**Kick-off: 50 t rail transfer cart**

Heavy fabrication works need to move crane loads between bays that no single crane covers. Their own maintenance teams will run and repair the cart, so wear parts must be standard. We will build a battery-driven flat-deck rail transfer cart, 40 a year.

**Duty**
- Payload 50 t, spread over the deck, its centre within 150 mm of the deck's middle.
- Speed 20 m/min; 3.3 h of running with full load on level track between charges.
- 48 V supply, 6 kW of rated drive power.
- Indoors, in grinding dust.

**Track, already laid**
- Two 43 kg/m rails, heads 70 mm wide, 3,300 mm between centres, flush with the floor. A groove 70 mm wide and 40 mm deep runs inside each rail.
- No more than 200 kN on any wheel.
- End stops stand over the rails and reach 300 mm above them.

**Size and mass**
- Deck at least 5.0 m across the rails and 3.0 m along them, no higher than 750 mm above the rails.
- Overall no more than 6.2 m across and 4.2 m along.
- At least 50 mm clear of the floor, except within 150 mm of a rail's centre line.
- Empty, no more than 9.5 t, because the smallest bay crane lifts 10 t with its tackle.

**Safety and service**
- It stops for an obstacle in its path. An emergency stop brings the loaded cart to rest within 0.5 m.
- It charges in the bay, with ventilation to EN 62485.
- Fitters must be able to charge it, reach the battery and free a dead cart for towing with the load still on the deck.

**Our shop**
We are steel fabricators. The laser table takes 3.0 x 1.5 m, and the lathe takes only 300 mm between centres.

# The design

**What 50 t asks of the wheels**

The payload is 490 kN and the cart itself comes to about 8 t, or 78 kN. With the load's centre 150 mm off both ways and axles 2,700 apart, the worst wheel carries 490/4 x (1 + 300/2,700) x (1 + 300/3,300) + 78/4 = 168 kN. That is inside the track's 200 kN on an even track, so four wheels do. Eight wheels on bogies would halve the load, but they need pivots and room under a low deck.

**A deck height set by the cells**

The battery is the tallest thing under the cross girders. Its tray starts 55 above the rails, and with 330 mm cells and a lid it ends at 427. The girders above it start at 438 and are 200 deep. With a 12 mm deck plate this gives 650.

The deck is 5,500 x 3,500. Two box girders run over the rails, with webs 20 thick. Five cross girders at a pitch of 540 span between them, and outriggers carry the 0.98 m overhangs. The cross girders have a 15 mm web and a 200 x 20 lower flange, and use the deck as their upper one. If all 50 t stood between the rails, each would carry 23 kN/m over 3.27 m: 31 kN m on a section modulus of 816 cm3, or 38 MPa. They would sag about 1.6 mm. All of this is S355.

The weak place is where the girder is notched over a wheel and only 215 of its depth remains. With the flange's play, the rail can lie 32.5 outside the wheel's middle, so the outer web takes 110 of the 168 kN. That acts 173 from the corner: 19 kN m on 20 x 215, or 123 MPa without counting the deck. The corner has a radius of 30.

**Wheels held on both sides**

Each 500 mm wheel stands between two 22220 spherical roller bearings, one under each girder web. The outer one takes up to 110 kN at 107 from the wheel's middle, so the axle sees 12 kN m. A wheel overhung by the same 107 would see 23. The driven axle, 110 outside and 60 inside, reaches about 125 MPa with its keyways taken out and the drive's pull at peak torque added.

The tread is 100 wide and the flange, on the inside, is 25 x 25. It has 17.5 of play to the rail and stays inside the groove. The inboard bearing is located and the outboard one floats. Lip seals keep out the dust.

Welding will move the frame. Each bearing box therefore sits on two milled seats with shim packs, nominally 3 mm, which set skew, camber and height after welding.

**One drive on each rail**

One motor with a shaft across the cart would keep both sides in step, but at axle height that shaft would run through the rear middle, where the control box belongs. Instead each rear wheel has its own drive, outboard of the rail, with its motor along the rail behind a flank hatch. Encoders keep the two in step.

- Speed: 1,500 rpm / 118 = 12.7 rpm, which on a 500 wheel is 20 m/min.
- Torque: 19 N m x 118 gives 2,240 N m before losses, and I rate it at 2,100. Two wheels then push with 2 x 2,100/0.25 = 16.8 kN.
- Need: I allow 6 kN for rolling and flange drag. The remaining 10.8 kN brings 58 t up to speed in about 1.8 s.
- Grip: with the load forward, the driven wheels still carry 257 kN, so 16.8 kN needs a friction of 0.07.

The bought reducer is good for 2,700 N m rated and 4,300 peak, against 2,100 and 4,200. The peak's 2% margin rests on my guess of the losses, so the controllers must be set below their 150 A. The reducer hangs on its shaft. An arm 300 long takes the reaction, 7 kN rated and 14 kN peak, into a rubber bush.

**A driven axle that fits the lathe**

A one-piece driven axle would reach from the inner bearing nut to the reducer's far end, 635 mm. The lathe takes 300. So the axle is a hollow piece 296 long, and a separate keyed shaft, 555 long, carries the reducer. It is cut from bright bar, milled and ground, and never goes on the lathe.

**Reaching the battery under a load**

A hatch in the deck would be covered by the load. The 24 cells of 330 Ah therefore ride in a drawer that rolls 1,450 out through the front, until the tray's back wall is 3 mm clear of the deck's edge. Drawn out, the 680 kg drawer lifts its tail rollers with 3.9 kN each, so these run in channels. The runners, 70 x 30, see 3.9 kN x 630 mm, or 100 MPa. Two dampers at each end of the travel take the 100 J of a drawer pushed at 0.54 m/s.

At 20 m/min the 6 kN of drag is 2 kW. With losses I expect 58 A, so 3.3 h takes 191 Ah.

EN 62485 asks up to 122 cm2 of inlet and as much outlet. The tray's sides have 188 and its lid 339. Notches in the ribs and webs pass 162, and eight holes of 50 in the front rim web let out 157.

**Stopping**

Each motor has a 32 N m spring-applied brake, worth 15 kN at the rail. Both take the loaded cart's 3.2 kJ in 0.11 m, plus what it rolls before they bite. A lockable lever behind each flank hatch frees the brake for towing and opens the stop chain while it is off.

Three scanners on each travel face cut the travel command, and the controllers then ramp down in 1.5 s, about 0.25 m. There is a stop button at each corner. Polyurethane buffers 212 above the rails meet the end stops. The low scanners begin at 307, just over them.

**Processes for forty a year**

Plates are laser cut and bars sawn, with no tooling. The deck is six plates and each travel-face skirt is three, to fit the table. Wheels (160 a year) and bearing boxes (320) justify patterns. They are sand cast, in 42CrMo4 and ductile iron, then milled and ground. The wheels' pattern is not to be ordered, because catalogue wheels must take their place. The boxes have 1 degree of draft, 4 mm of stock on their feet, and pockets in their two heavy corners. Motors, reducers, brakes, bearings, cells, switchgear and sensors are bought.

**Cables**

Motor, encoder and brake cables run through steel tubes welded into the girder webs, with grommets at their ends. A trunk on each side feeds a junction box behind the flank hatch. The control box is bolted in and serviced through its door, so only the door's three leads move. The drawer unplugs itself as it rolls out.

**Assembly and service**

The frame is welded upside down on its deck, from the middle outward. The tubes through the girders go in before the rim closes, and the bearing seats last of the heavy seams, bolted to a jig beam. After painting come the wheel units, drives, battery drawer, control box and skirts. Each torque pin's foot slides until its wheel is aligned, and is then tightened. A complete drive leaves downward, so the cart must be lifted for that job.

**Check against the brief**

- Payload: met for static strength, 123 MPa at the girder notch against a yield of 345. The peak at its corner, and fatigue there and in the driven axle, have to be worked out before release; load test to follow.
- Wheel load: met on an even track, 168 kN against 200. What an uneven track adds through the stiff frame isn't shown and must be calculated.
- Speed, voltage and power: met, 20 m/min, 48 V and 2 x 3 kW.
- Running time: to be tested; it rests on the 6 kN of drag.
- Deck: met, 5.5 x 3.5 m at 650, against 5.0 x 3.0 m and 750.
- Overall size: met, 5,578 across the tag-line eyes and 3,848 over the buffers, against 6,200 and 4,200.
- Floor clearance: met with new wheels under the bearing boxes, 55 against 50. Under the loaded battery I estimate 53; the sag of its girders and floor is still to be calculated. With thicker shims the treads may lose 5 mm of radius before the clearance falls to 50. The rail sweeps hang to 15, within 95 of the rail's centre.
- Mass: met, about 8 t against 9.5.
- Emergency stop: to be tested; I estimate 0.24 m with response time.
- Stopping for obstacles: to be tested for what the scanners see; missed for anyone lying on the floor, below their 307. The six fitted are plain obstacle scanners without a safety rating. They must give way to safety scanners, with more on each travel face looking below 200; their fields round the end stops have to be worked out and tested.
- Ventilation: met by area, at least 157 cm2 against 122.
- Access under load: met for charging, battery and brake release.
- Track: met for the groove, where the flanges reach 60 across and 25 down against 70 and 40, and for the end stops, which the buffers meet at 162 to 262. Up to 30 of tread overhangs the flush floor and will bear on it once worn hollow, so the catalogue wheels' tread and wear limit must allow for that.
- Standard wear parts: met for bearings, seals, brakes and buffers; missed for the wheels, which are our own castings. They must give way to catalogue crane wheels of 500, whose fit in the groove and between the bearing boxes has to be checked.
- Grinding dust: to be tested, above all on the vented battery lid. Steel dust can fall through its slots and settle between the poles, so it needs a baffle that leaves 122 cm2 open.

The trade-offs:
- A full-speed hit needs about 45 of buffer stroke. With the buffers straight on the skirts, the scanners would stand only 24 behind their faces and the extinguisher's hoop 11, and a wall or dock face would crush the charged extinguisher. Steel spacers of 80 therefore go behind the buffers. The scanners stand 104 back and the hoop 91, further than a buffer 100 long can be squeezed even with the motors still pushing, but the cart is 160 longer.
- The lugs need a spreader, because their shackles must hang upright. With only two carrying, each takes 39 kN at 138 from the rim web, or 5.4 kN m. On the web alone I estimate a local peak of 280 MPa at a lug's heel, while the plate yields at 345 and lifting gear asks a factor of 2. So a rib as thick as the lug stands behind it, from the rim web to the next cross rib. The lug's root, 25 x 148, then sees 59 MPa, and even a local peak of 2.5 times that, 148, stays below 170. This is still to be tested.
- The drawer needs 1.5 m of free floor in front.
- The four loose oak bearers differ in length and width, but all are 100 high, so that one flat load rests on all of them. On two heights it could rock or slide. The notched one keeps only 65 of oak over its 480 gap. At 15 MPa that bears about 6 kN in the middle, so anything heavier must rest on its two ends.

The safety scanners, the catalogue wheels and the lid's baffle are still missing from the model that follows. I am holding back its release for all three, and until the calculations named above are done.

design.py (build123d, millimetres) builds the pieces and their assembly, and ends with product, the parts list, where each made piece names the folder of its shop programs. Its other words: bodies: what moves as one, the first standing still; joins: how the copies of a body hold; joints: a tree, each at 0 in the pose drawn; stops: copies that meet at the end of a range; couples: gears, screws, belts and cables; followers: pushed along until they touch; rolls: how it runs on the floor; cables: drawn only; order: each copy with the way it comes from, and how far; show: about six seconds of the product at work; along: threaded on before the wire is fixed; carries: the load of its use; yearly: how many are made in a year; spec: the ratings, loads, sizes and flows of such a product; drives: what moves each axis; tools: tool points with their payload. Part 1 of 5:

FILE: design.py
"""Flat-deck rail transfer cart, 50 t, battery driven.

x runs across the rails and y along them. Heights count from the rail heads; the assembly is lifted so that the wheel flanges stand on z = 0.
The front is at -y. The rear has the control panel and the two driven wheels.
"""
import math

from build123d import *


# ---- Deck and skirts. Places on a skirt are (u, height), u to the right as seen from outside.
DECK_W, DECK_L, DECK_TOP = 5500, 3500, 650
DECK_T = 12
UNDER = DECK_TOP - DECK_T
LIP = 6  # the deck stands out over the skirts
SKIRT_T = 4
SKIRT_X, SKIRT_Y = DECK_W / 2 - LIP, DECK_L / 2 - LIP
INSIDE_X, INSIDE_Y = SKIRT_X - SKIRT_T, SKIRT_Y - SKIRT_T
SKIRT_LOW, SKIRT_HIGH = 110, UNDER - 1
SKIRT_CORNER, CORNER_GAP = 50, 3  # the flanks stop short of the travel faces
SKIRT_JOINT = 1450  # welded and ground flush
VENT_W, VENT_H, VENT_PITCH, VENT_LEAN, VENT_Z = 55, 260, 128, 22, 470
OUTER_VENTS, FRONT_VENTS, REAR_VENTS = 2110, 665, 1010
FLANK_MIDDLE, FLANK_VENTS = -60, 1080
POCKET_IN, POCKET_W, POCKET_CORNER = 1270, 250, 25
SCREW_HIGH, SCREW_LOW = 578, 212  # the two rows of skirt screws
CORNER_TAB, REAR_TAB, FLANK_CORNER_TAB, FLANK_TAB, FLANK_POST = 2625, 575, 1640, 590, 1175
SPARE_D, SPARE_Z, FRONT_SPARES, FLANK_SPARES = 10, 285, (-765, -500), (-240, -195)  # small spare holes
ROW_D, ROW_AT, ROW_PITCH = 7, (1370, 365), 30  # three more under each lug pocket

# ---- Hatches: (hinge edge, latch edge, hinge heights, latch height)
HATCH_TOP, HATCH_GAP, HATCH_CORNER = 438, 2, 4
FRONT_SWING, REAR_SWING, FLANK_SWING = 162, 178, 178  # until a hatch lies against the buffer or the skirt
FRONT_HATCH = (1080, 440, (215, 380), 305)
REAR_HATCH = (-725, -425, (215, 380), 370)
RIGHT_HATCH = (985, 255, (165, 290), 305)
LEFT_HATCH = (-RIGHT_HATCH[0], -RIGHT_HATCH[1], *RIGHT_HATCH[2:])
LATCH_IN, LATCH_HOLE, LATCH_SCREWS = 50, 20, (-35, -90)
STOP_W, STOP_H, STOP_T, STOP_LAP, STOP_Z = 32, 290, 4, 6, 275  # strip that a hatch shuts against
LATCH_GRIP = SKIRT_T + STOP_T + 0.5  # with room for the paint
STIFFENER, STIFFENER_Z = (40, 10, 700), 620  # flat bar that bridges the vents over the front hatch
HINGE_D, HINGE_L, HINGE_PIN, HINGE_LIFT, HINGE_RING = 12, 60, 7, 22, 1

# ---- Fittings on the skirts
BUFFER_X, BUFFER_Z, BUFFER_D, BUFFER_L = 1650, 212, 100, 100  # they meet the track's end stops, which stand over the rails and end 300 high, under the scanners
SPACER_L, SPACER_THREAD, SPACER_STUD = 80, 28, 50  # behind each buffer, so that scanners and extinguisher stay clear of a wall
SCANNER_X, SCANNER_Z, MID_SCANNER_Z = 1590, 347, 538
SCANNER_W, SCANNER_H, SCANNER_OUT, SCANNER_WINDOW = 76, 80, 76, 104
SCANNER_SCREWS, SCANNER_LEAD = ((-24, 28), (24, 28)), 20
BEACON_X, BEACON_HOLE_Y, BEACON_HOLE_Z, BEACON_HOLE = 2530, 1615, 326, 115
BEACON_EARS = 65
BUTTON_HOLE, BUTTON_NOTCH, NUT_PANEL = 22.3, (3.2, 13), 2  # IEC 60947-5-1 panel hole; the panel that the nuts are drawn for
BEACON_STOP, LAMP_STOP = (2650, 342), (2535, 298)
LAMP_PITCH, LAMP_Z = 75, 392
STOP_DEEP, LAMP_DEEP, KEY_DEEP, RESET_DEEP, GAUGE_DEEP = 47, 30, 70, 52, 40  # to their terminals
NOTICE_W, NOTICE_H, NOTICE_EDGE = 360, 265, 12
NOTICES = ((-2160, 432), (712, 415), (1075, 447), (2130, 458))
EYE_Y, EYE_Z, EYE_H, EYE_OUT, EYE_T, EYE_HOLE = -102, 535, 100, 45, 10, 26
LUG_T, LUG_HOLE, LUG_R, LUG_Y, LUG_Z = 25, 32, 33, 1765, 595  # for 6.5 t shackles, which hang upright from a spreader; the nose is 126 behind the buffers' faces
LUG_LEAN, LUG_HEEL = 30, 22  # the heel leaves room for its fillet over the pocket's floor
AERIAL_AT, AERIAL_D, AERIAL_H, AERIAL_STUD = (-318, 205), 22, 20, 10  # the radio's aerial, beside the control panel
PANEL_OPENING = 600
EXTINGUISHER_U, EXTINGUISHER_Z, EXTINGUISHER_D, EXTINGUISHER_H = 150, 105, 90, 240
HOSE_D, HOSE_OUT, HOSE_BEND, HOSE_FROM, HOSE_TO = 12, 56, 30, (20, EXTINGUISHER_H + 24), 130

# ---- Timber bearers: (length, width, height, x, y)
LONG_BEARER = (1300, 110, 100, -595, 900)
SHORT_BEARER = (970, 100, 100, -640, -680)
WIDE_BEARER = (1100, 130, 100, 1595, 1035)
NOTCHED_BEARER = (870, 70, 100, 1410, -615)
BEARER_NOTCH, BEARER_EDGE = (480, 35), 8

# ---- Running gear. Sizes along an axle count from the middle of the wheel
RAIL_X = 1650  # rails of 43 kg/m, head 70 wide
WHEEL_X, WHEEL_Y = RAIL_X - 15, 1350
WHEEL_D, WHEEL_W, FLANGE_H, FLANGE_T = 500, 125, 25, 25
AXLE_Z = WHEEL_D / 2
HUB_D, RIM_BORE, WHEEL_WEB, WHEEL_DRAFT, WHEEL_FILLET = 170, 410, 36, 7, 12
WEB_HOLE, WEB_HOLE_CIRCLE, WEB_HOLES, WHEEL_EDGE, TREAD_ROOT = 60, 290, 6, 3, 3
FIXTURE_HOLE = 6.6  # wheels and bearing boxes are screwed to the mill's plate through these
SEAT_D, SEAT_TIGHT, JOURNAL_TIGHT = 110, 0.095, 0.025  # H7/t6 in the wheel, m6 in the bearings
JOURNAL, BEARING_D, BEARING_W, BEARING_IN = 100, 180, 46, 84  # bearing 22220
BEARING_OUT = BEARING_IN + BEARING_W
COLLAR_D, NUT_D, NUT_T, NUT_PITCH = 120, 130, 18, 2  # lock nut KMK20
AXLE_END = BEARING_OUT + NUT_T
RELIEF_W, RELIEF_D, UNDERCUT = 4, 96, 0.5
SHAFT_D, SHAFT_PLAY, SHAFT_IN, AXLE_COUNTERBORE = 60, 0.05, 70, 72
SHAFT_EASE = 0.05  # the drive shaft is this much thinner under the wheel, whose press fit closes the axle's bore
WHEEL_KEY, SHAFT_KEY = (28, 16, 100, 10, 6.4), (18, 11, 200, 7, 4.4)  # DIN 6885: width, height, length, in shaft, in hub
BOX_IN, BOX_W, BOSS_R = 74, 110, 120
BOX_OUT, BOX_MID = BOX_IN + BOX_W, BOX_IN + BOX_W / 2
FOOT_FACE, FOOT_T, FOOT_TIP, FOOT_HEEL, FOOT_LAND = 130, 35, 195, 56, 55
BOX_POCKET, BOX_POCKET_D, BOX_WEB = (-80, 96), 34, 30
BOX_STOCK, BOX_DRAFT = 4, 1
FOOT_BOLT, FOOT_BOLT_SPREAD, FOOT_HOLE = 165, 32, 24  # ISO 273 coarse, so that the box can follow its shims
TONGUE_W, TONGUE_H, TONGUE_PLAY = 30, 9, 2
SEAT_L, SEAT_T, SHIM_T = 315, 40, 3
SEAT_FACE = FOOT_FACE + SHIM_T
CAP_D, CAP_CIRCLE, CAP_SCREWS, CAP_THREAD, CAP_PLAY = 232, 208, 6, 20, 0.08
INNER_CAP_T, INNER_SPIGOT, OUTER_CAP_T, OUTER_SPIGOT, NIPPLE_R = 8, 6, 12, 8, 72
RING_BORE, RING_PLAY = 166, 0.3  # the inboard bearing is located between two rings; the outboard one floats
AXLE_SEAL, SHAFT_SEAL = (COLLAR_D, 150, 12), (80, 100, 10)  # DIN 3760: shaft, bore, width

# ---- Drives
ARM_IN, ARM_T, ARM_L, ARM_R, ARM_EYE_R, ARM_PILOT, ARM_CIRCLE = 232, 20, 300, 110, 68, 110, 170
BUSH_D, BUSH_TIGHT, BUSH_BORE, BUSH_L, BUSH_MID = 80, 0.08, 50, 80, 222  # 7 kN at rated and 14 kN at peak torque: 1.75 and 3.5 MPa
TORQUE_EYE, PIN_D, PIN_SPIGOT = (BUSH_D, 100, BUSH_L - 4), 70, (50, 15)
TORQUE_FOOT, TORQUE_BOLTS, TORQUE_SLIDE = (160, 180, 20), (50, 65), 8  # the pin's foot slides 8 either way along the rail: the shims' 2, and what welding leaves
PIN_ROOM = 8  # from the pin's collar to the bush, and from its tip to the reducer: across the rail the drive follows the wheel, and the pin the welded web
REDUCER_W, SLEEVE_W, SLEEVE_D = 230, 240, 85
DRIVE_MID = ARM_IN + ARM_T + REDUCER_W / 2
SLEEVE_IN, SLEEVE_OUT = DRIVE_MID - SLEEVE_W / 2, DRIVE_MID + SLEEVE_W / 2
SHAFT_OUT = SLEEVE_OUT - 2
SHAFT_KEYS = ((AXLE_END - SHAFT_IN) / 2, DRIVE_MID)
END_WASHER_D, END_WASHER_T, END_THREAD = 70, 25, 46  # a washer bears on its rim alone; its M20 bolt is tightened to 380 N m
BEVEL_RATIO, MIDDLE_RATIO, LAST_RATIO = 4, 5.9, 5  # 118:1 in all
LAST_PINION, MIDDLE_PINION, BEVEL_PINION = 50, 30, 36  # pitch diameters
THIRD_AT = LAST_PINION * (1 + LAST_RATIO) / 2
SECOND_AT = THIRD_AT + MIDDLE_PINION * (1 + MIDDLE_RATIO) / 2
CASE_W, CASE_H, CASE_NOSE, CASE_BACK, CASE_WALL, MOTOR_AT = 180, 290, 145, 345, 10, 430
OVER_COVERS = CASE_W + 16
MOTOR_FLANGE, MOTOR_CIRCLE, MOTOR_SPIGOT, MOTOR_SHAFT, MOTOR_SHAFT_L = 250, 215, 180, 28, 60  # IEC 100 B5
MOTOR_FLANGE_T, MOTOR_D, MOTOR_FINS, MOTOR_L, TERMINALS_AT, TERMINALS_TOP = 14, 170, 192, 280, 120, 172
MOTOR_KEY, BRAKE_KEY = (8, 7, 50, 4, 3.3), (8, 7, 20, 4, 3.3)
BRAKE_D, BRAKE_L, BRAKE_CIRCLE, BRAKE_BORE, BRAKE_LEAD = 148, 63.9, 132, 25, 38
BRAKE_FLANGE, BRAKE_DISC, BRAKE_PLATE, BRAKE_GAP = 9, 10, 8, 0.3
RELEASE_AT, RELEASE_L, RELEASE_ROD, RELEASE_PIN, RELEASE_TILT = 54, 300, 10, (8, 3.5), 10  # the brake's hand release
YOKE_R, YOKE_T, YOKE_W, RELEASE_SWITCH, RELEASE_SWITCH_AT = BRAKE_D / 2 + 4, 6, 12, (32, 20, 10), BRAKE_D / 2
FAN_AT, FAN_BORE, FAN_TIGHT, COWL_D, COWL_LAP, COWL_END = 357, 20, 0.08, 195, 30, 394
ENCODER_D, ENCODER_L, ENCODER_BORE, ENCODER_EARS = 58, 40, 12, 40

# ---- Welded frame
BAY, WEB_T, FLANGE_PLATE = 540, 15, 20  # pitch of the cross girders
WEB_LOW = HATCH_TOP + FLANGE_PLATE
WEB_H = UNDER - WEB_LOW
END_Y, SIDE_X, RIM_FLANGE_W, CROSS_FLANGE_W = 3 * BAY, 2620, 120, 200
GIRDER_T, GIRDER_LOW, GIRDER_FLANGE_W = 20, 80, 310
GIRDER_IN, GIRDER_OUT = WHEEL_X - BOX_MID - GIRDER_T / 2, WHEEL_X + BOX_MID + GIRDER_T / 2
NOTCH_Y, NOTCH_Z, NOTCH_R = WHEEL_Y - SEAT_FACE - SEAT_T, AXLE_Z + SEAT_FACE + SEAT_T, 30
WHEEL_SLOT = (150, 110)
DIAPHRAGMS_AT = (-1030, -BAY, 0, BAY, 1030)
RIB_H, RIB_T, OUTER_RIB_X = 150, 12, 2200
RIB_X = (GIRDER_IN + RIB_T / 2) / 2  # ribs part the deck between the girders into even panels
RIBS_AT = (-OUTER_RIB_X, -RIB_X, 0, RIB_X, OUTER_RIB_X)
GUSSET_W, GUSSET_T, GUSSETS_AT, SNIPE = 42, 25, (1260, 1440), 20
CONDUIT_D, CONDUIT_WALL, CONDUIT_HOLE = 48, 3, 54
CONDUIT_DROP = (CONDUIT_HOLE - CONDUIT_D) / 2 - 0.1  # a tube is threaded loosely, and welded where it lies, at the deck's side of its holes
CONDUIT_Z, CONDUIT_OFF, CONDUIT_END, CONDUIT_START, CONDUIT_OVER = 575, 200, 1850, 650, 100
MOTOR_WAY, END_WAY = 1.5 * BAY - CONDUIT_OFF, 2.5 * BAY + CONDUIT_OFF
TRUNK_Y, TRUNK_Z, TRUNK_END = 390, UNDER - RIB_H - CONDUIT_D / 2, 2450  # under the ribs, to the junction boxes behind the flank hatches
FLANK_Z, FLANK_GAP, FLANK_END = HATCH_TOP - CONDUIT_D / 2, 240, 1440  # under the side flanges, from a junction box to its two corners
# Charging gas rises to the deck, runs along it through notches in the cross ribs and webs (162 cm2 over the battery), and leaves by holes in the rim web (157 cm2).
GAS_NOTCH, GAS_PITCH, GAS_HOLE, GAS_HOLE_Z, GAS_HOLES = (70, 40, 15), 200, 50, 600, 4
LIGHTENING = (260, 70)
BUFFER_PLATE_W, BUFFER_PLATE_T, BUFFER_PLATE_LOW, CHEEK_T, CHEEK_LEAD_Y = 200, 20, 150, 20, 1680
SWEEP_T, SWEEP_Y, SWEEP_LOW, SWEEP_HIGH, SWEEP_CORNER = 15, 1680, 15, 300, 30
POST, POST_WALL, POST_GAUGE, POST_LOW = 60, 10, 35, 170  # angle 60 x 60 x 10
# Posts that back the skirts: at u on a travel face, at y on a flank. Beside a hatch the skirt is studded to them.
STUDDED, BACKED, STUD_Z = {-1: (370, 1150), 1: (-765, -355)}, {-1: (-1150, -355), 1: (355,)}, 300
FLANK_STUDDED, FLANK_BACKED = 190, -350
MID_PLATE = (130, 160, 10)
RAIL, RAIL_WALL, HANGER_W, HANGER_T = 60, 8, 60, 15  # angle 60 x 60 x 8 on flat hangers
LIMIT_X, LIMIT_Z, LIMIT_PLATE, LIMIT_SCREWS = 2050, 202, (70, 290, 8), ((-15, 30), (15, -30))
SOCKET_X, SOCKET_Z, SOCKET_PLATE = 590, 340, (200, 170, 6)
CHARGE_U, PENDANT_U, CHARGE_LEAD, PENDANT_HOLE = -40, 55, (44, 24), 20.5
BAR_W, BAR_T = 30, 6
STAY_Y, STAY_Z, CLIP_EAR = 1515, 455, 12  # bars on the outer ribs that carry the leads to scanners and limit switches

# ---- Battery drawer
CELL, COLUMNS, ROWS = (171, 151, 330), 3, 8
BAND_T, BAND_W, BAND_Z = 4, 60, 250  # foam round each cell keeps an air gap, and takes up the 2 mm that its case may be off
POLE_OFF, POLE_H, LINK_T, FUSE_BLADE = 59, 15, 4, 1.5
CELL_X, CELL_Y = CELL[0] + 2 * BAND_T, CELL[1] + 2 * BAND_T
TRAY_X, TRAY_FRONT, TRAY_Z = (FRONT_HATCH[0] + FRONT_HATCH[1]) / 2, -1595, 55
TRAY_FLOOR_T, TRAY_SIDE_T, TRAY_END_T, TRAY_WALL = 6, 4, 10, 362
TRAY_INSIDE = (COLUMNS * CELL_X, ROWS * CELL_Y)
TRAY_W, TRAY_L = TRAY_INSIDE[0] + 2 * TRAY_SIDE_T, TRAY_INSIDE[1] + 2 * TRAY_END_T
TRAY_Y, TRAY_END_Y = TRAY_FRONT + TRAY_L / 2, (TRAY_L - TRAY_END_T) / 2
TRAY_LID_T, TRAY_LID_LAP, TRAY_SCREW_X, END_SCREW_DEEP = 4, 5, 160, 12
# EN 62485 asks up to 122 cm2 of inlet and as much outlet for these cells on boost charge: the sides have 188 just over the cells, the lid has 339.
TRAY_INLET, TRAY_INLET_UP, TRAY_VENT, TRAY_VENT_OFF = (120, 10), CELL[2] + 8, (90, 8), 45
TRAY_GLANDS, TRAY_GLAND_UP = (-238, -200), 348
HANDLE_D, HANDLE_W, HANDLE_OUT, HANDLE_BEND, HANDLE_Z = 20, 300, 130, 40, 330  # 5 short of the hatch, which so shuts only with the drawer home
# Drawn right out, the 680 kg drawer presses 7.2 kN on each front roller and lifts each tail roller with 3.9 kN: 100 MPa in its runners.
DRAWER_TRAVEL, DRAWER_PLAY = 1450, 2
RUNNER_H, RUNNER_T, RUNNER_Z, RUNNER_FROM, RUNNER_TO = 70, 30, 200, -1690, 490
RUNNER_OUT, RUNNER_Y = TRAY_W / 2 + RUNNER_T, (RUNNER_FROM + RUNNER_TO) / 2
ROLLER_D, ROLLER_W, ROLLER_HEAD, ROLLER_STUD, ROLLER_STUD_L = 52, 24, 25.5, 20, 40.5  # cam follower KR52
FRONT_ROLLER_Y, FRONT_ROLLER_Z, TAIL_ROLLER_Y = -1630, RUNNER_Z - (RUNNER_H + ROLLER_D) / 2, 450
ROLLER_HANGER_W, ROLLER_HANGER_T, ROLLER_HANGER_LOW = 80, 25, 100
CHANNEL_H, CHANNEL_W, CHANNEL_WALL, CHANNEL_L, TRAY_HANGERS = 70, 40, 8, 1690, (-2 * BAY, 0, BAY)
CHANNEL_X, CHANNEL_Y, CHANNEL_Z = RUNNER_OUT + DRAWER_PLAY + CHANNEL_W, TAIL_ROLLER_Y - DRAWER_TRAVEL / 2, RUNNER_Z + (CHANNEL_H - ROLLER_D) / 2 - CHANNEL_WALL
STOP_PLAY = 1  # a stop sleeve slides in between the painted flanges; the lock nut of its bolt is only run up snug
STOP_SLEEVE, STOP_GAUGE = (13, 22, CHANNEL_H - 2 * CHANNEL_WALL - STOP_PLAY), 25
STOP_ALONG = (DRAWER_TRAVEL + ROLLER_D + STOP_SLEEVE[1]) / 2
# Two dampers at each end of the travel take 100 J, the drawer at 0.54 m/s, with about 2 kN each; the rollers reach their stops at a creep.
DAMPER_D, DAMPER_L, DAMPER_ROD, DAMPER_CAP, DAMPER_STROKE, DAMPER_USED = 20, 110, 6, (15, 12), 30, 28
DAMPER_X, DAMPER_Z, DAMPER_BLOCK, BLOCK_BOLT, BLOCK_THREAD = RUNNER_OUT - 8, 285, (50, 30, 65), 14, 18
STRIKER, STRIKER_Y, RUNNER_TOP = (40, RUNNER_T, 70), (TRAY_HANGERS[0] + TRAY_HANGERS[-1] + DRAWER_TRAVEL) / 2, RUNNER_Z + RUNNER_H / 2
# The catch falls by its own weight in front of a tooth on the right runner when the drawer is home, and behind another when it is out.
CATCH_Y, CATCH_UP, CATCH_T, CATCH_R, CATCH_L, CATCH_NOSE, CATCH_DROP, CATCH_PLAY = -1608, 40, 15, 22, 115, (66, 88), 36, 1.5
CATCH_STOP, CATCH_LIFT, CATCH_SCREW = (32, 4), 14, (12, 16, 10)  # shoulder screw ISO 7379: shoulder, its length, thread
TOOTH_L, TOOTH_H, TOOTH_T, TOOTH_RAKE, TOOTH_X = 50, 15, 15, 30, RUNNER_OUT - 12
TIE_T, CONNECTOR_Y, CONNECTOR_PLATE = 10, 590, (130, HATCH_TOP - RUNNER_Z + 35, 10)
CONNECTOR, CONNECTOR_NOSE, CONNECTOR_FLANGE, CONNECTOR_POLE, CONNECTOR_SCREW = (70, 40, 48), (60, 30, 28), (120, 40, 6), 14, 48

# ---- Control box; behind its panel
CABINET_W, CABINET_H, CABINET_Z, CABINET_BACK, CABINET_FRONT = 576, 318, 112, 1106, 1726
CABINET_T, CABINET_BEND, CABINET_FLANGE, FRAME_T, LID_T = 3, 3, 32, 6, 2
CLINCH_HOLE = 6.4
CABINET_L, CABINET_Y, CABINET_MID = CABINET_FRONT - CABINET_BACK, (CABINET_FRONT + CABINET_BACK) / 2, CABINET_Z + CABINET_H / 2
CABLE_BAR, TIE_SLOT, TIE_PITCH = (580, 78, 6), (16, 8), 20
CABINET_RAIL_X, CABINET_HANGERS = CABINET_W / 2 + 2 + RAIL_WALL, (2 * BAY + 60, END_Y)
CABINET_BOLT, CHASSIS_BOLT, LID_SCREW = (CABINET_RAIL_X - 40, 240), (110, 240), (CABINET_W / 2 - 20, 270)
PANEL, PANEL_WINDOW, DOOR_HINGES, DOOR_SWING = (550, 292, 3), (500, 244), 95, 137  # the panel is the box's door; it opens until the extinguisher lies against the skirt
LOCK_AT, LOCK_D, LOCK_CORE, LOCK_SQUARE, LOCK_CAM, LOCK_GRIP = (-228, 0), 19, 12, 7, (36, 18, 3), PANEL[2] + FRAME_T + 0.3  # lock and hinges
ISOLATOR_AT, KEY_AT, RESET_AT, GAUGE_AT = (-120, 45), (-45, 95), (15, 95), (215, 78)  # on the panel, from its middle
ISOLATOR_SCREW, ISOLATOR_WINDOW, ISOLATOR_SEAT, BRACKET_SCREWS, GAUGE_D = 26, 68, 90, (-110, 20), 52
CHASSIS = (552, 530, 10)
CHASSIS_Z = CABINET_Z + CABINET_T + CHASSIS[2]
BOARD, BOARD_AT, BOARD_CORNER, BOARD_MIDDLE, STANDOFF, PLUG_H = (200, 130, 1.6), (0, 110), (95, 60), (32, 44), 10, 12
# Units on the chassis plate: (x, y, screw pitch in x, screw pitch in y), from the middle of the box. Fuses, board and terminals lie just behind the door.
CONTROLLER, CONTACTOR, FUSE = (165, -115, 130, 190), (0, -35, 0, 104), (180, 185, 0, 114)
CONVERTER, RECEIVER, TERMINALS, SAFETY = (-185, 105, 0, 144), (0, -185, 0, 134), (0, 205, 184, 0), (-185, 218, 114, 0)
UNIT_FOOT = 4
# Keyed plugs on the board: (x, y, ways)
BOARD_PLUGS = {"supply": (-80, 56, 2), "safety": (-52, 56, 6), "checks": (-10, 56, 6), "field": (56, 56, 8), "left brake": (-70, -56, 6), "left controller": (-30, -56, 6),
               "contactor": (0, -56, 2), "right controller": (30, -56, 6), "right brake": (70, -56, 6)}
# Glands in the back wall: (x, z) by size, in two rows, each in line with a tie on the cable bar; a size is (thread, spanner, height, cable)
GLAND = {"large": (32, 36, 38, 20), "medium": (20, 24, 28, 12), "small": (16, 19, 24, 9)}
LOW_ROW, HIGH_ROW = 300, 345
MOTOR_GLAND, ENCODER_GLAND, BRAKE_GLAND = (CONTROLLER[0], LOW_ROW), (210, HIGH_ROW), (252, HIGH_ROW)
PLUS_GLAND, MINUS_GLAND, TRUNK_GLANDS, DRAWER_GLAND = (100, LOW_ROW), (120, HIGH_ROW), ((-100, LOW_ROW), (-60, LOW_ROW)), (-20, LOW_ROW)
CHARGE_GLANDS, PILOT_GLAND, PENDANT_GLAND, AERIAL_GLAND = ((0, HIGH_ROW), (40, HIGH_ROW)), (20, LOW_ROW), (60, LOW_ROW), (80, HIGH_ROW)
JUNCTION, JUNCTION_Z, JUNCTION_EARS, JUNCTION_PORT, JUNCTION_PLATE = (200, 110, 100), 330, (80, -68), 10, (200, 195, 6)
MID_LEAD_X, MID_LEAD_Z = 200, 535

CLEAR = {3: 3.4, 4: 4.5, 5: 5.5, 6: 6.6, 8: 9, 10: 11, 12: 13.5, 16: 17.5, 20: 22}  # ISO 273 clearance holes
LOCK_WASHER = {12: (13, 19.5, 2), 16: (17, 25.4, 3.4), 20: (21.4, 39, 3.4)}  # DIN 25201 pairs: bore, outside, thickness
SLOT_WASHER = (17, 40, 6)  # DIN 7349, M16
PITCH = {3: 0.5, 4: 0.7, 5: 0.8, 6: 1, 8: 1.25, 10: 1.5, 12: 1.75, 16: 2, 20: 2.5}
UP, DOWN = (Align.CENTER, Align.CENTER, Align.MIN), (Align.CENTER, Align.CENTER, Align.MAX)
FROM_CORNER, STANDING, HANGING = (Align.MIN, Align.MIN), (Align.CENTER, Align.MIN), (Align.CENTER, Align.MAX)
SIDES = (-1, 1)
CUT = Mode.SUBTRACT


def grid(x, y):
    """The two or four points at plus and minus x and y."""
    return sorted({(a * x, b * y) for a in SIDES for b in SIDES})


def ring(circle, count, start=0):
    """Points on a bolt circle."""
    turns = [math.radians(start + 360 * k / count) for k in range(count)]
    return [(circle / 2 * math.cos(t), circle / 2 * math.sin(t)) for t in turns]


def half_section(*points):
    """The (radius, z) outline of a round piece."""
    with BuildSketch(Plane.XZ) as section:
        Polygon(*points, align=None)
    return section.sketch


def sleeve_points(bore, outside, length, edge=0.5):
    """A plain ring with its four edges broken."""
    a, b = bore / 2, outside / 2
    return [(a, edge), (a + edge, 0), (b - edge, 0), (b, edge), (b, length - edge), (b - edge, length), (a + edge, length), (a, length - edge)]


# ================================================================ Deck, skirts and hatches


def make_deck_end_plate():
    """The deck is six plates, butt welded over two cross girders and the middle ribs and ground flush, to suit the laser's table"""
    with BuildPart() as plate:
        Box(DECK_W / 2, DECK_L / 2 - BAY, DECK_T, align=UP)
    return plate.part


def make_deck_middle_plate():
    with BuildPart() as plate:
        Box(DECK_W / 2, 2 * BAY, DECK_T, align=UP)
    return plate.part


def vents(*groups):
    """Groups of three leaning slots: (u of the middle one, the side that their tops lean to)."""
    with BuildSketch() as slots:
        for middle, side in groups:
            lean = side * VENT_H / 2 * math.tan(math.radians(VENT_LEAN))
            w, h = VENT_W / 2, VENT_H / 2
            with Locations((middle, VENT_Z)), GridLocations(VENT_PITCH, 0, 3, 1):
                Polygon((-lean - w, -h), (-lean + w, -h), (lean + w, h), (lean - w, h), align=None)
    return slots.sketch


def flank_vents(side):
    return vents(*((side * (FLANK_MIDDLE + k * FLANK_VENTS), side * lean) for k, lean in ((-1, -1), (0, 1), (1, 1))))


def skirt_blank(joint, corner=None, other=None):
    """A strip of skirt from a welded joint to a cut-off corner, or to another joint."""
    with BuildSketch() as blank:
        far = other if corner is None else corner
        with Locations(((joint + far) / 2, SKIRT_LOW)):
            Rectangle(abs(far - joint), SKIRT_HIGH - SKIRT_LOW, align=STANDING)
        if corner is not None:
            chamfer(blank.vertices().sort_by_distance((corner, SKIRT_LOW, 0))[0], SKIRT_CORNER)
    return blank.sketch


def doorway(hatch, grow):
    """A hatch's outline, grown by half its gap for the skirt and shrunk by as much for the hatch."""
    with BuildSketch() as opening:
        with Locations(((hatch[0] + hatch[1]) / 2, SKIRT_LOW)):
            Rectangle(abs(hatch[0] - hatch[1]) + 2 * grow, HATCH_TOP - SKIRT_LOW + grow, align=STANDING)
    return opening.sketch


def lug_opening(side):
    with BuildSketch() as opening:
        with Locations((side * (POCKET_IN + POCKET_W / 2), WEB_LOW)):
            Rectangle(POCKET_W, WEB_H, align=STANDING)
        fillet(opening.vertices().group_by(Axis.Y)[0], POCKET_CORNER)
    return opening.sketch


def corner_skirt(side):
    """What both outer panels of a travel face have: lug pocket, vents, and holes for buffer, scanner and screws."""
    with BuildSketch() as face:
        add(skirt_blank(side * SKIRT_JOINT, side * SKIRT_X))
        add(vents((side * OUTER_VENTS, side)), mode=CUT)
        add(lug_opening(side), mode=CUT)
        with Locations((side * (INSIDE_X - POST_GAUGE), SCREW_LOW), (side * CORNER_TAB, SCREW_HIGH), (side * SCANNER_X, SCREW_HIGH)):
            Circle(CLEAR[10] / 2, mode=CUT)
        with Locations((side * BUFFER_X, BUFFER_Z)):
            Circle(CLEAR[16] / 2, mode=CUT)
        with Locations((side * SCANNER_X, SCANNER_Z)):
            Circle(SCANNER_LEAD / 2, mode=CUT)
            with Locations(*SCANNER_SCREWS):
                Circle(CLEAR[5] / 2, mode=CUT)
    return face.sketch


def make_beacon_skirt():
    """Each travel face is three panels, butt welded and ground flush, to suit the laser's table"""
    with BuildPart() as skirt:
        with BuildSketch():
            add(corner_skirt(-1))
            with Locations((-BEACON_X, BEACON_HOLE_Z)):
                Circle(BEACON_HOLE / 2, mode=CUT)
            with Locations((-BEACON_STOP[0], BEACON_STOP[1])):
                Circle(BUTTON_HOLE / 2, mode=CUT)
        extrude(amount=-SKIRT_T)
    return skirt.part


def make_lamp_skirt():
    with BuildPart() as skirt:
        with BuildSketch():
            add(corner_skirt(1))
            with Locations(LAMP_STOP):
                Circle(BUTTON_HOLE / 2, mode=CUT)
            with Locations((LAMP_STOP[0], LAMP_Z)), GridLocations(LAMP_PITCH, 0, 3, 1):
                Circle(BUTTON_HOLE / 2, mode=CUT)
        extrude(amount=-SKIRT_T)
    return skirt.part


def middle_skirt(vents_at, hatch):
    with BuildSketch() as face:
        add(skirt_blank(-SKIRT_JOINT, other=SKIRT_JOINT))
        add(doorway(hatch, HATCH_GAP / 2), mode=CUT)
        add(vents((-vents_at, -1), (vents_at, 1)), mode=CUT)
        with Locations((0, MID_SCANNER_Z)):
            RectangleRounded(SCANNER_WINDOW, SCANNER_WINDOW, 4, mode=CUT)
        for side in SIDES:
            add(lug_opening(side), mode=CUT)
            with Locations((side * ROW_AT[0], ROW_AT[1])), GridLocations(ROW_PITCH, 0, 3, 1):
                Circle(ROW_D / 2, mode=CUT)
    return face.sketch


def make_front_skirt():
    with BuildPart() as skirt:
        with BuildSketch():
            add(middle_skirt(FRONT_VENTS, FRONT_HATCH))
            with Locations(*[(u, SPARE_Z) for u in FRONT_SPARES]):
                Circle(SPARE_D / 2, mode=CUT)
        extrude(amount=-SKIRT_T)
    return skirt.part


def make_rear_skirt():
    with BuildPart() as skirt:
        with BuildSketch():
            add(middle_skirt(REAR_VENTS, REAR_HATCH))
            with Locations((0, SKIRT_LOW)):
                Rectangle(PANEL_OPENING, HATCH_TOP - SKIRT_LOW, align=STANDING, mode=CUT)
            with Locations(AERIAL_AT):
                Circle(CLEAR[AERIAL_STUD] / 2, mode=CUT)
            with Locations((-REAR_TAB, SCREW_HIGH), (REAR_TAB, SCREW_HIGH)):
                Circle(CLEAR[10] / 2, mode=CUT)
        extrude(amount=-SKIRT_T)
    return skirt.part


def flank_screws(end):
    """(y, height) of the screws in the front (-1) or rear (1) panel of a flank: two tabs, a post and the corner post."""
    return [(FLANK_MIDDLE + end * FLANK_TAB, SCREW_HIGH), (end * FLANK_CORNER_TAB, SCREW_HIGH),
            (FLANK_MIDDLE + end * FLANK_POST, SCREW_LOW), (end * (INSIDE_Y - POST_GAUGE), SCREW_LOW)]


def flank_skirt(side, end):
    """The beacons are front left and rear right. A flank is two panels, butt welded over the hatch's latch edge, to suit the laser's table"""
    hatch = RIGHT_HATCH if side > 0 else LEFT_HATCH
    with BuildSketch() as face:
        add(skirt_blank(hatch[1] - side * HATCH_GAP / 2, side * end * (INSIDE_Y - CORNER_GAP)))
        add(flank_vents(side), mode=CUT)
        if end > 0:
            add(doorway(hatch, HATCH_GAP / 2), mode=CUT)
        else:
            with Locations(*[(side * y, SPARE_Z) for y in FLANK_SPARES]):
                Circle(SPARE_D / 2, mode=CUT)
        with Locations(*[(side * y, z) for y, z in flank_screws(end)]):
            Circle(CLEAR[10] / 2, mode=CUT)
        if side == end:
            with Locations((BEACON_HOLE_Y, BEACON_HOLE_Z)):
                Circle(BEACON_HOLE / 2, mode=CUT)
    return face.sketch


def make_left_front_skirt():
    with BuildPart() as skirt:
        extrude(flank_skirt(-1, -1), amount=-SKIRT_T)
    return skirt.part


def make_left_rear_skirt():
    with BuildPart() as skirt:
        extrude(flank_skirt(-1, 1), amount=-SKIRT_T)
    return skirt.part


def make_right_front_skirt():
    with BuildPart() as skirt:
        extrude(flank_skirt(1, -1), amount=-SKIRT_T)
    return skirt.part


def make_right_rear_skirt():
    with BuildPart() as skirt:
        extrude(flank_skirt(1, 1), amount=-SKIRT_T)
    return skirt.part


def hinge_side(hatch):
    return 1 if hatch[0] > hatch[1] else -1


def latch_place(hatch):
    return hatch[1] + hinge_side(hatch) * LATCH_IN, hatch[3]


def hatch_face(hatch, slots):
    """The skirt's vent slots run on across the hatch."""
    with BuildSketch() as face:
        add(doorway(hatch, -HATCH_GAP / 2))
        fillet(face.vertices(), HATCH_CORNER)
        add(slots, mode=CUT)
        with Locations(latch_place(hatch)):
            Circle(LATCH_HOLE / 2, mode=CUT)
            with Locations(*[(0, down) for down in LATCH_SCREWS]):
                Circle(CLEAR[4] / 2, mode=CUT)
    return face.sketch


def make_front_hatch():
    with BuildPart() as hatch:
        extrude(hatch_face(FRONT_HATCH, vents((FRONT_VENTS, 1))), amount=-SKIRT_T)
    return hatch.part


def make_rear_hatch():
    with BuildPart() as hatch:
        extrude(hatch_face(REAR_HATCH, vents((-REAR_VENTS, -1))), amount=-SKIRT_T)
    return hatch.part


def make_left_hatch():
    with BuildPart() as hatch:
        extrude(hatch_face(LEFT_HATCH, flank_vents(-1)), amount=-SKIRT_T)
    return hatch.part


def make_right_hatch():
    with BuildPart() as hatch:
        extrude(hatch_face(RIGHT_HATCH, flank_vents(1)), amount=-SKIRT_T)
    return hatch.part


def make_hatch_stop():
    with BuildPart() as strip:
        Box(STOP_W, STOP_H, STOP_T, align=DOWN)
    return strip.part


def make_flank_eye():
    """Small eye between the middle vents of a flank, for a tag line."""
    with BuildPart() as eye:
        with BuildSketch() as face:
            Rectangle(EYE_OUT, EYE_H, align=(Align.MIN, Align.CENTER))
            fillet(face.vertices().group_by(Axis.X)[-1], 0.6 * EYE_OUT)
            with Locations((EYE_OUT / 2, EYE_H / 8)):
                Circle(EYE_HOLE / 2, mode=CUT)
        extrude(amount=EYE_T / 2, both=True)
    return eye.part


POCKET_BACK = END_Y + WEB_T / 2


def make_lug_pocket():
    """Floor and sides of the recess round a lifting lug; z runs outward from the rim web."""
    with BuildPart() as pocket:
        with BuildSketch() as section:
            Rectangle(POCKET_W + 2 * SKIRT_T, WEB_H, align=STANDING)
            fillet(section.vertices().group_by(Axis.Y)[0], 3 * SKIRT_T)
            with Locations((0, SKIRT_T)):
                RectangleRounded(POCKET_W, 2 * WEB_H, 2 * SKIRT_T, align=STANDING, mode=CUT)
        extrude(amount=INSIDE_Y - POCKET_BACK)
    return pocket.part


def make_lifting_lug():
    """x runs outward from the rim web, y up from the underside of the deck. It is welded to both, with fillets of 8 on either side, before its pocket goes in."""
    eye, low, lean = (LUG_Y - POCKET_BACK, LUG_Z - UNDER), LUG_HEEL - WEB_H, math.tan(math.radians(LUG_LEAN))
    with BuildPart() as lug:
        with BuildSketch():
            with BuildLine():
                nose = CenterArc(eye, LUG_R, -LUG_LEAN, 90)
                under, over = nose @ 0, nose @ 1
                Polyline(over, (over.X + over.Y / lean, 0), (SNIPE / 2, 0), (0, -SNIPE / 2), (0, low), (under.X + (low - under.Y) * lean, low), under)
            make_face()
            with Locations(eye):
                Circle(LUG_HOLE / 2, mode=CUT)
        extrude(amount=LUG_T / 2, both=True)
    return lug.part


def make_buffer_spacer():
    """Round bar between a skirt and its buffer, tapped M16 in both ends."""
    with BuildPart() as spacer:
        Cylinder(BUFFER_D / 2, SPACER_L, align=UP)
        chamfer(spacer.edges().filter_by(GeomType.CIRCLE), 1)
        with Locations((0, 0, 0), (0, 0, SPACER_L)):
            Cylinder(8, 2 * SPACER_THREAD, mode=CUT)
            Cylinder(7, 2 * SPACER_THREAD + 12, mode=CUT)
    return spacer.part


def bearer(sizes):
    """Squared timber along z with its long edges broken."""
    with BuildPart() as timber:
        Box(sizes[1], sizes[2], sizes[0], align=(Align.CENTER, Align.MIN, Align.CENTER))
        chamfer(timber.edges().filter_by(Axis.Z), BEARER_EDGE)
    return timber.part


def make_long_bearer():
    return bearer(LONG_BEARER)


def make_short_bearer():
    return bearer(SHORT_BEARER)


def make_wide_bearer():
    return bearer(WIDE_BEARER)


def make_notched_bearer():
    with BuildPart() as timber:
        add(bearer(NOTCHED_BEARER))
        Box(NOTCHED_BEARER[1], BEARER_NOTCH[1], BEARER_NOTCH[0], align=(Align.CENTER, Align.MIN, Align.CENTER), mode=CUT)
    return timber.part


# ================================================================ Bought fittings on the skirts; z = 0 is the face that they seat on


def make_buffer():
    r = BUFFER_D / 2
    with BuildPart() as buffer:
        revolve(half_section((0, -25), (7, -25), (8, -24), (8, 0), (r, 0), (r, 46), (r - 3, 50), (r, 54), (r, BUFFER_L), (0, BUFFER_L)), Axis.Z)
        fillet(buffer.edges().filter_by(GeomType.CIRCLE).sort_by(Axis.Z)[-1], 14)
    return buffer.part


def scanner_plan(inset):
    """Plan of a scanner: square behind, round in front."""
    r = SCANNER_W / 2
    with BuildSketch(Plane.XZ) as plan:
        with Locations((0, SCANNER_OUT - r)):
            Circle(r - inset)
            Rectangle(2 * (r - inset), SCANNER_OUT - r, align=HANGING)
    return plan.sketch


def make_scanner_window():
    with BuildPart() as window:
        extrude(scanner_plan(0), amount=14, both=True)
        extrude(scanner_plan(4), amount=14, both=True, mode=CUT)
        split(bisect_by=Plane.XY.offset(24))
    return window.part


def make_scanner_housing():
    window = make_scanner_window()
    with BuildPart() as housing:
        extrude(scanner_plan(0), amount=SCANNER_H / 2, both=True)
        fillet([e for f in housing.faces().filter_by(Axis.Y) for e in f.edges() if e.center().Z > 1], 4)
        add(window, mode=CUT)
        with Locations(*SCANNER_SCREWS):
            Cylinder(CLEAR[5] / 2, SCANNER_OUT, align=UP, mode=CUT)
            with Locations((0, 0, 6)):
                Cylinder(5, SCANNER_OUT, align=UP, mode=CUT)
    return housing.part


def make_stop_body():
    with BuildPart() as body:
        Cylinder(29.5 / 2, 11, align=UP)
        fillet(body.edges().group_by(Axis.Z)[-1], 1.2)
        Cylinder(11, 13, align=DOWN)
        with Locations((0, 0, 11)):
            Cylinder(9.15, 12, mode=CUT)  # the head's stem slides here
    return body.part


def make_stop_head():
    with BuildPart() as head:
        with Locations((0, 0, 39)):
            Cylinder(20, 19, align=DOWN)
        fillet(head.edges().group_by(Axis.Z)[-1], 9.5)
        fillet(head.edges().group_by(Axis.Z)[0], 1.5)
        with Locations((0, 0, 10.2)):
            Cylinder(9, 12, align=UP)
    return head.part


def ring_nut(radius, height):
    with BuildPart() as nut:
        with BuildSketch(Plane.XY.offset(-NUT_PANEL)):
            Circle(radius)
            Circle(11, mode=CUT)
            with PolarLocations(radius, 12):
                Circle(1.4, mode=CUT)
        extrude(amount=-height)
    return nut.part


def make_stop_nut():
    return ring_nut(14.5, 6)


def make_stop_contacts():
    """Two screw-terminal blocks on a carrier."""
    with BuildPart() as blocks:
        with Locations((0, 0, -13)):
            Box(29.5, 29.5, 6, align=DOWN)
        with Locations((0, 0, -STOP_DEEP)):
            with GridLocations(10, 0, 2, 1):
                Box(9.7, 38, STOP_DEEP - 19, align=UP)
            with GridLocations(10, 28, 2, 2):
                Cylinder(3.2, 2, align=UP, mode=CUT)
    return blocks.part


def make_lamp_bezel():
    with BuildPart() as bezel:
        revolve(half_section((0, -LAMP_DEEP), (10.6, -LAMP_DEEP), (11, 0.4 - LAMP_DEEP), (11, 0), (12.5, 0), (12.5, 1.4), (11.7, 2.2), (7.5, 2.2), (7.5, -2), (0, -2)), Axis.Z)
    return bezel.part


def make_lamp_lens():
    with BuildPart() as lens:
        with Locations((0, 0, -2)):
            Cylinder(7.47, 6.2, align=UP)
        fillet(lens.edges().group_by(Axis.Z)[-1], 1.9)
    return lens.part


def lock_nut(thread, flats, panel, height):
    with BuildPart() as nut:
        with BuildSketch(Plane.XY.offset(-panel)):
            RegularPolygon(flats / 2, 6, major_radius=False)
            Circle(thread / 2, mode=CUT)
        extrude(amount=-height)
    return nut.part


def make_lamp_nut():
    return lock_nut(22, 25, NUT_PANEL, 3)


def make_notice_frame():
    with BuildPart() as frame:
        with BuildSketch():
            RectangleRounded(NOTICE_W, NOTICE_H, 8)
        extrude(amount=5)
        with Locations((0, 0, 3)):
            Box(NOTICE_W - 2 * NOTICE_EDGE, NOTICE_H - 2 * NOTICE_EDGE, 2, align=UP, mode=CUT)
    return frame.part


def make_notice_face():
    with BuildPart() as face:
        with Locations((0, 0, 3)):
            Box(NOTICE_W - 2 * NOTICE_EDGE, NOTICE_H - 2 * NOTICE_EDGE, 1.5, align=UP)
    return face.part


def hinge_barrel(side):
    """Half a drop-shaped hinge along z, its point toward +x; side -1 is the lower half."""
    with BuildPart() as half:
        with BuildSketch(Plane.XY.offset(side * HINGE_RING / 2)):
            Circle(HINGE_D / 2)
            Rectangle(HINGE_D / 2, HINGE_D / 2, rotation=-45, align=FROM_CORNER)
        extrude(amount=side * (HINGE_L - HINGE_RING) / 2)
        fillet(half.faces().sort_by(lambda f: side * f.center().Z)[-1].edges(), 3)
    return half.part


def make_hinge_pin_half():
    barrel = hinge_barrel(-1)
    with BuildPart() as half:
        add(barrel)
        with Locations((0, 0, -HINGE_RING)):
            Cylinder(HINGE_PIN / 2, HINGE_LIFT + HINGE_RING, align=UP)
        chamfer(half.edges().sort_by(Axis.Z)[-1], 1)
    return half.part


def make_hinge_cap_half():
    barrel = hinge_barrel(1)
    with BuildPart() as half:
        add(barrel)
        Cylinder(HINGE_PIN / 2 + 0.1, HINGE_LIFT + 1, align=UP, mode=CUT)
    return half.part


def make_hinge_ring():
    with BuildPart() as washer:
        Cylinder(HINGE_D / 2, HINGE_RING - 0.04)
        Cylinder(HINGE_PIN / 2 + 0.1, HINGE_RING, mode=CUT)
    return washer.part


def make_latch_housing():
    with BuildPart() as housing:
        with BuildSketch():
            with Locations((0, 20)):
                RectangleRounded(30, 130, 6, align=HANGING)
        extrude(amount=7)
        Cylinder(LATCH_HOLE / 2 - 0.2, LATCH_GRIP, align=DOWN)
        Cylinder(7.05, 20, mode=CUT)
        with Locations(*[(0, down) for down in LATCH_SCREWS]):
            Cylinder(2, 7, align=UP, mode=CUT)
    return housing.part


def make_latch_handle():
    back = -LATCH_GRIP
    with BuildPart() as handle:
        with BuildSketch(Plane.XY.offset(7)):
            with Locations((0, 10)):
                RectangleRounded(20, 112, 8, align=HANGING)
        extrude(amount=6)
        with Locations((0, 0, back)):
            Cylinder(7, 7 - back, align=UP)
            Box(9, 9, 3.8, align=DOWN)  # square for the cam
            with Locations((0, 0, -4)):
                Cylinder(3, 13, align=UP, mode=CUT)
    return handle.part


def make_latch_cam():
    with BuildPart() as cam:
        with BuildSketch(Plane.XY.offset(-LATCH_GRIP)):
            with Locations((-11, 0)):
                RectangleRounded(LATCH_IN + 21, 22, 8, align=(Align.MIN, Align.CENTER))
        extrude(amount=-4)
        chamfer(cam.edges().group_by(Axis.Z)[-1], 2)  # lead-in
        Box(9, 9, 2 * LATCH_GRIP, align=DOWN, mode=CUT)
    return cam.part


def make_extinguisher_bottle():
    with BuildPart() as bottle:
        Cylinder(EXTINGUISHER_D / 2, EXTINGUISHER_H, align=UP)
        fillet(bottle.edges().group_by(Axis.Z)[-1], 30)
        fillet(bottle.edges().group_by(Axis.Z)[0], 6)
        Cylinder(13, EXTINGUISHER_H + 10, align=UP)
    return bottle.part


def make_extinguisher_valve():
    with BuildPart() as valve:
        with BuildSketch(Plane.XZ):
            with Locations((0, EXTINGUISHER_H + 10)):  # body with its two levers
                Polygon((-12, 0), (12, 0), (12, 12), (65, 4), (66, 10), (12, 22), (12, 26), (68, 38), (66, 44), (-12, 32), align=None)
        extrude(amount=9, both=True)
        with Locations(Location((0, 0, HOSE_FROM[1]), (0, -90, 0))):
            Cylinder(HOSE_D / 2 + 1, HOSE_FROM[0], align=UP)  # outlet
    return valve.part


def make_extinguisher_hose():
    """Arches from the valve down the bottle's side."""
    out, up = HOSE_FROM
    with BuildPart() as hose:
        with BuildLine(Plane.XZ) as path:
            FilletPolyline((-out, up), (-HOSE_OUT, up), (-HOSE_OUT, HOSE_TO), radius=HOSE_BEND)
        with BuildSketch(Plane.YZ.offset(-out)):
            with Locations((0, up)):
                Circle(HOSE_D / 2)
        sweep(path=path.line)
        with Locations((-HOSE_OUT, 0, HOSE_TO)):
            Cone(HOSE_D / 2 + 2, HOSE_D / 2, 25, align=DOWN)  # nozzle
    return hose.part

def make_extinguisher_bracket():
    """Back strip, foot and hoop; the bottle stands on z = 0 and the panel is at +y."""
    r = EXTINGUISHER_D / 2
    with BuildPart() as bracket:
        with Locations((0, r + 6, -3)):
            Box(34, 3, 215, align=(Align.CENTER, Align.MAX, Align.MIN))
            Box(34, r + 36, 3, align=(Align.CENTER, Align.MAX, Align.MIN))
        with BuildSketch(Plane.XY.offset(80)):
            Circle(r + 2.3)
            Rectangle(34, r + 5, align=STANDING)
            Circle(r + 0.3, mode=CUT)
        extrude(amount=22)
        with Locations(*[Location((0, r + 4, CABINET_MID + up - EXTINGUISHER_Z), (90, 0, 0)) for up in BRACKET_SCREWS]):
            Cylinder(CLEAR[5] / 2, 6, mode=CUT)
    return bracket.part


# ================================================================ Welded frame


def make_girder_web():
    """Half of one web of a main box girder; x runs along the rail from the cart's middle, y is the height. The notch takes a bearing box."""
    end, rim = END_Y - WEB_T / 2, END_Y - RIM_FLANGE_W / 2
    with BuildPart() as web:
        with BuildSketch() as face:
            Polygon((0, GIRDER_LOW), (NOTCH_Y, GIRDER_LOW), (NOTCH_Y, NOTCH_Z), (rim, NOTCH_Z), (rim, WEB_LOW), (end, WEB_LOW), (end, UNDER), (0, UNDER), align=None)
            fillet(face.vertices().sort_by_distance((NOTCH_Y, NOTCH_Z, 0))[0], NOTCH_R)
            with Locations((0, -CONDUIT_DROP)), Locations((TRUNK_Y, TRUNK_Z), (MOTOR_WAY, CONDUIT_Z), (END_WAY, CONDUIT_Z)):
                Circle(CONDUIT_HOLE / 2, mode=CUT)
        extrude(amount=GIRDER_T / 2, both=True)
    return web.part


DRIVE_WEB_TAPS = [(WHEEL_Y - ARM_L + x, AXLE_Z + y, 16) for x, y in grid(*TORQUE_BOLTS)]


def make_drive_web():
    """The girder web beside a gear motor, tapped for the torque pin's foot."""
    blank = make_girder_web()
    with BuildPart() as web:
        add(blank)
        for x, y, thread in DRIVE_WEB_TAPS:
            with Locations((x, y)):
                Cylinder(thread / 2, GIRDER_T, mode=CUT)
    return web.part


def make_girder_flange():
    with BuildPart() as flange:
        with BuildSketch():
            Rectangle(2 * NOTCH_Y, GIRDER_FLANGE_W)
            with Locations(*grid(NOTCH_Y, 0)):  # room for the wheels
                RectangleRounded(2 * WHEEL_SLOT[1], WHEEL_SLOT[0], 20, mode=CUT)
        extrude(amount=-FLANGE_PLATE)
    return flange.part


def make_diaphragm():
    height = UNDER - GIRDER_LOW
    with BuildPart() as plate:
        with BuildSketch() as face:
            Rectangle(2 * BOX_MID - GIRDER_T, height)
            chamfer(face.vertices(), SNIPE)
            Circle(LIGHTENING[1] / 2, mode=CUT)
        extrude(amount=WEB_T / 2, both=True)
    return plate.part


def sniped(length, height):
    """A web that hangs from the deck, with its top corners cut to clear the fillets that it crosses."""
    with BuildSketch() as face:
        Rectangle(length, height, align=HANGING)
        chamfer(face.vertices().group_by(Axis.Y)[-1], SNIPE)
    return face.sketch


def gas_notches(*middles):
    """Three notches in a web's top edge, for each panel of the deck."""
    width, depth, corner = GAS_NOTCH
    with BuildSketch() as notches:
        with Locations(*[(x, 0) for x in middles]), GridLocations(GAS_PITCH, 0, 3, 1):
            RectangleRounded(width, 2 * depth, corner)
    return notches.sketch


def make_cross_web():
    with BuildPart() as web:
        with BuildSketch():
            add(sniped(2 * GIRDER_IN, WEB_H))
            add(gas_notches(*[(k + 0.5) * RIB_X for k in range(-2, 2)]), mode=CUT)
        extrude(amount=WEB_T / 2, both=True)
    return web.part


OUTRIGGER_L, OUTRIGGER_FLANGE_L = SIDE_X - WEB_T / 2 - GIRDER_OUT, SIDE_X - RIM_FLANGE_W / 2 - GIRDER_OUT


def make_outrigger_web():
    with BuildPart() as web:
        with BuildSketch():
            add(sniped(OUTRIGGER_L, WEB_H))
            with Locations((OUTRIGGER_L / 4, -WEB_H / 2)):
                SlotOverall(*LIGHTENING, mode=CUT)
        extrude(amount=WEB_T / 2, both=True)
    return web.part


def make_deck_rib():
    with BuildPart() as rib:
        with BuildSketch():
            add(sniped(BAY - WEB_T, RIB_H))
            with Locations((0, CONDUIT_Z - CONDUIT_DROP - UNDER)), Locations(*grid(CONDUIT_OFF, 0)):
                Circle(CONDUIT_HOLE / 2, mode=CUT)
        extrude(amount=RIB_T / 2, both=True)
    return rib.part


def make_cross_rib():
    with BuildPart() as rib:
        with BuildSketch():
            add(sniped(RIB_X - RIB_T, RIB_H))
            add(gas_notches(0), mode=CUT)
        extrude(amount=RIB_T / 2, both=True)
    return rib.part


LUG_X, LUG_RIB_L = POCKET_IN + POCKET_W / 2, END_Y - WEB_T / 2 - 2.5 * BAY - RIB_T / 2
LUG_RIB_Y = END_Y - WEB_T / 2 - LUG_RIB_L / 2


def make_lug_rib():
    """Backs a lifting lug, from the rim web at +x to the next cross rib. It is welded with fillets of 8 on either side, like the lug."""
    with BuildPart() as rib:
        with BuildSketch():
            add(sniped(LUG_RIB_L, WEB_H))
            with Locations((END_WAY - LUG_RIB_Y, CONDUIT_Z - CONDUIT_DROP - UNDER)):
                Circle(CONDUIT_HOLE / 2, mode=CUT)
        extrude(amount=LUG_T / 2, both=True)
    return rib.part


def flat_bar(sizes, holes=()):
    """Flat bar (width, thickness, length) along z, with holes (x, z, diameter) through its thickness."""
    with BuildPart() as bar:
        Box(*sizes)
        for x, z, d in holes:
            with Locations(Location((x, 0, z), (90, 0, 0))):
                Cylinder(d / 2, sizes[1], mode=CUT)
    return bar.part


CROSS_FLANGE = (CROSS_FLANGE_W, FLANGE_PLATE, 2 * GIRDER_IN)
OUTRIGGER_FLANGE = (CROSS_FLANGE_W, FLANGE_PLATE, OUTRIGGER_FLANGE_L)
END_WEB = (WEB_H, WEB_T, 2 * SIDE_X + WEB_T)
SIDE_WEB = (WEB_H, WEB_T, 2 * END_Y - WEB_T)
END_FLANGE = (RIM_FLANGE_W, FLANGE_PLATE, 2 * SIDE_X + RIM_FLANGE_W)
SIDE_FLANGE = (RIM_FLANGE_W, FLANGE_PLATE, 2 * END_Y - RIM_FLANGE_W)
WEB_MID = WEB_LOW + WEB_H / 2
END_WEB_VENTS = [(GAS_HOLE_Z - WEB_MID, s * (k + 1) * GAS_PITCH / 2 - RIB_X, GAS_HOLE) for s in SIDES for k in range(GAS_HOLES)]  # behind the front skirt's slots
END_WEB_LEAD = (MID_LEAD_Z - WEB_MID, MID_LEAD_X, SCANNER_LEAD)
END_FLANGE_TAPS = [(0, BEACON_X + s * BEACON_EARS, 6) for s in SIDES]
TRAY_HANGER = (HANGER_W, HANGER_T, HATCH_TOP - CHANNEL_Z + CHANNEL_H / 2)
TRAY_HANGER_Z = HATCH_TOP - TRAY_HANGER[2] / 2
TRAY_HANGER_HOLES = [(0, DAMPER_Z + s * BLOCK_BOLT - TRAY_HANGER_Z, CLEAR[10]) for s in SIDES]
ROLLER_HANGER, ROLLER_HANGER_Z = (ROLLER_HANGER_W, ROLLER_HANGER_T, HATCH_TOP - ROLLER_HANGER_LOW), (HATCH_TOP + ROLLER_HANGER_LOW) / 2
ROLLER_HANGER_HOLE = (0, FRONT_ROLLER_Z - ROLLER_HANGER_Z, ROLLER_STUD)
ROLLER_HANGER_TAPS = [(CATCH_Y - FRONT_ROLLER_Y - out, RUNNER_TOP + CATCH_UP + up - ROLLER_HANGER_Z, d) for out, up, d in ((0, 0, CATCH_SCREW[2]), (*CATCH_STOP, 6))]  # serves either side
CABINET_HANGER = (HANGER_W, HANGER_T, HATCH_TOP - CABINET_Z)
BEACON_LEAD_Z = HATCH_TOP - 28
CLIPPED = (SCANNER_Z, SCANNER_Z + 33)  # heights of the two leads on a stay
CABLE_STAY, STAY_X = (BAR_W, BAR_T, 220), OUTER_RIB_X + (RIB_T + BAR_W) / 2
CABLE_STAY_TAPS = [(0, z + CLIP_EAR - STAY_Z, 5) for z in CLIPPED]


def make_cross_flange():
    return flat_bar(CROSS_FLANGE)


def make_outrigger_flange():
    return flat_bar(OUTRIGGER_FLANGE)


def make_end_web():
    return flat_bar(END_WEB, [*END_WEB_VENTS, END_WEB_LEAD])


def make_side_web():
    return flat_bar(SIDE_WEB)


def make_end_flange():
    return flat_bar(END_FLANGE, END_FLANGE_TAPS)


def make_side_flange():
    return flat_bar(SIDE_FLANGE)


def make_tray_hanger():
    return flat_bar(TRAY_HANGER, TRAY_HANGER_HOLES)


def make_roller_hanger():
    return flat_bar(ROLLER_HANGER, [ROLLER_HANGER_HOLE, *ROLLER_HANGER_TAPS])


def make_skirt_stiffener():
    return flat_bar(STIFFENER)


def make_cabinet_hanger():
    return flat_bar(CABINET_HANGER)


def make_cable_stay():
    return flat_bar(CABLE_STAY, CABLE_STAY_TAPS)
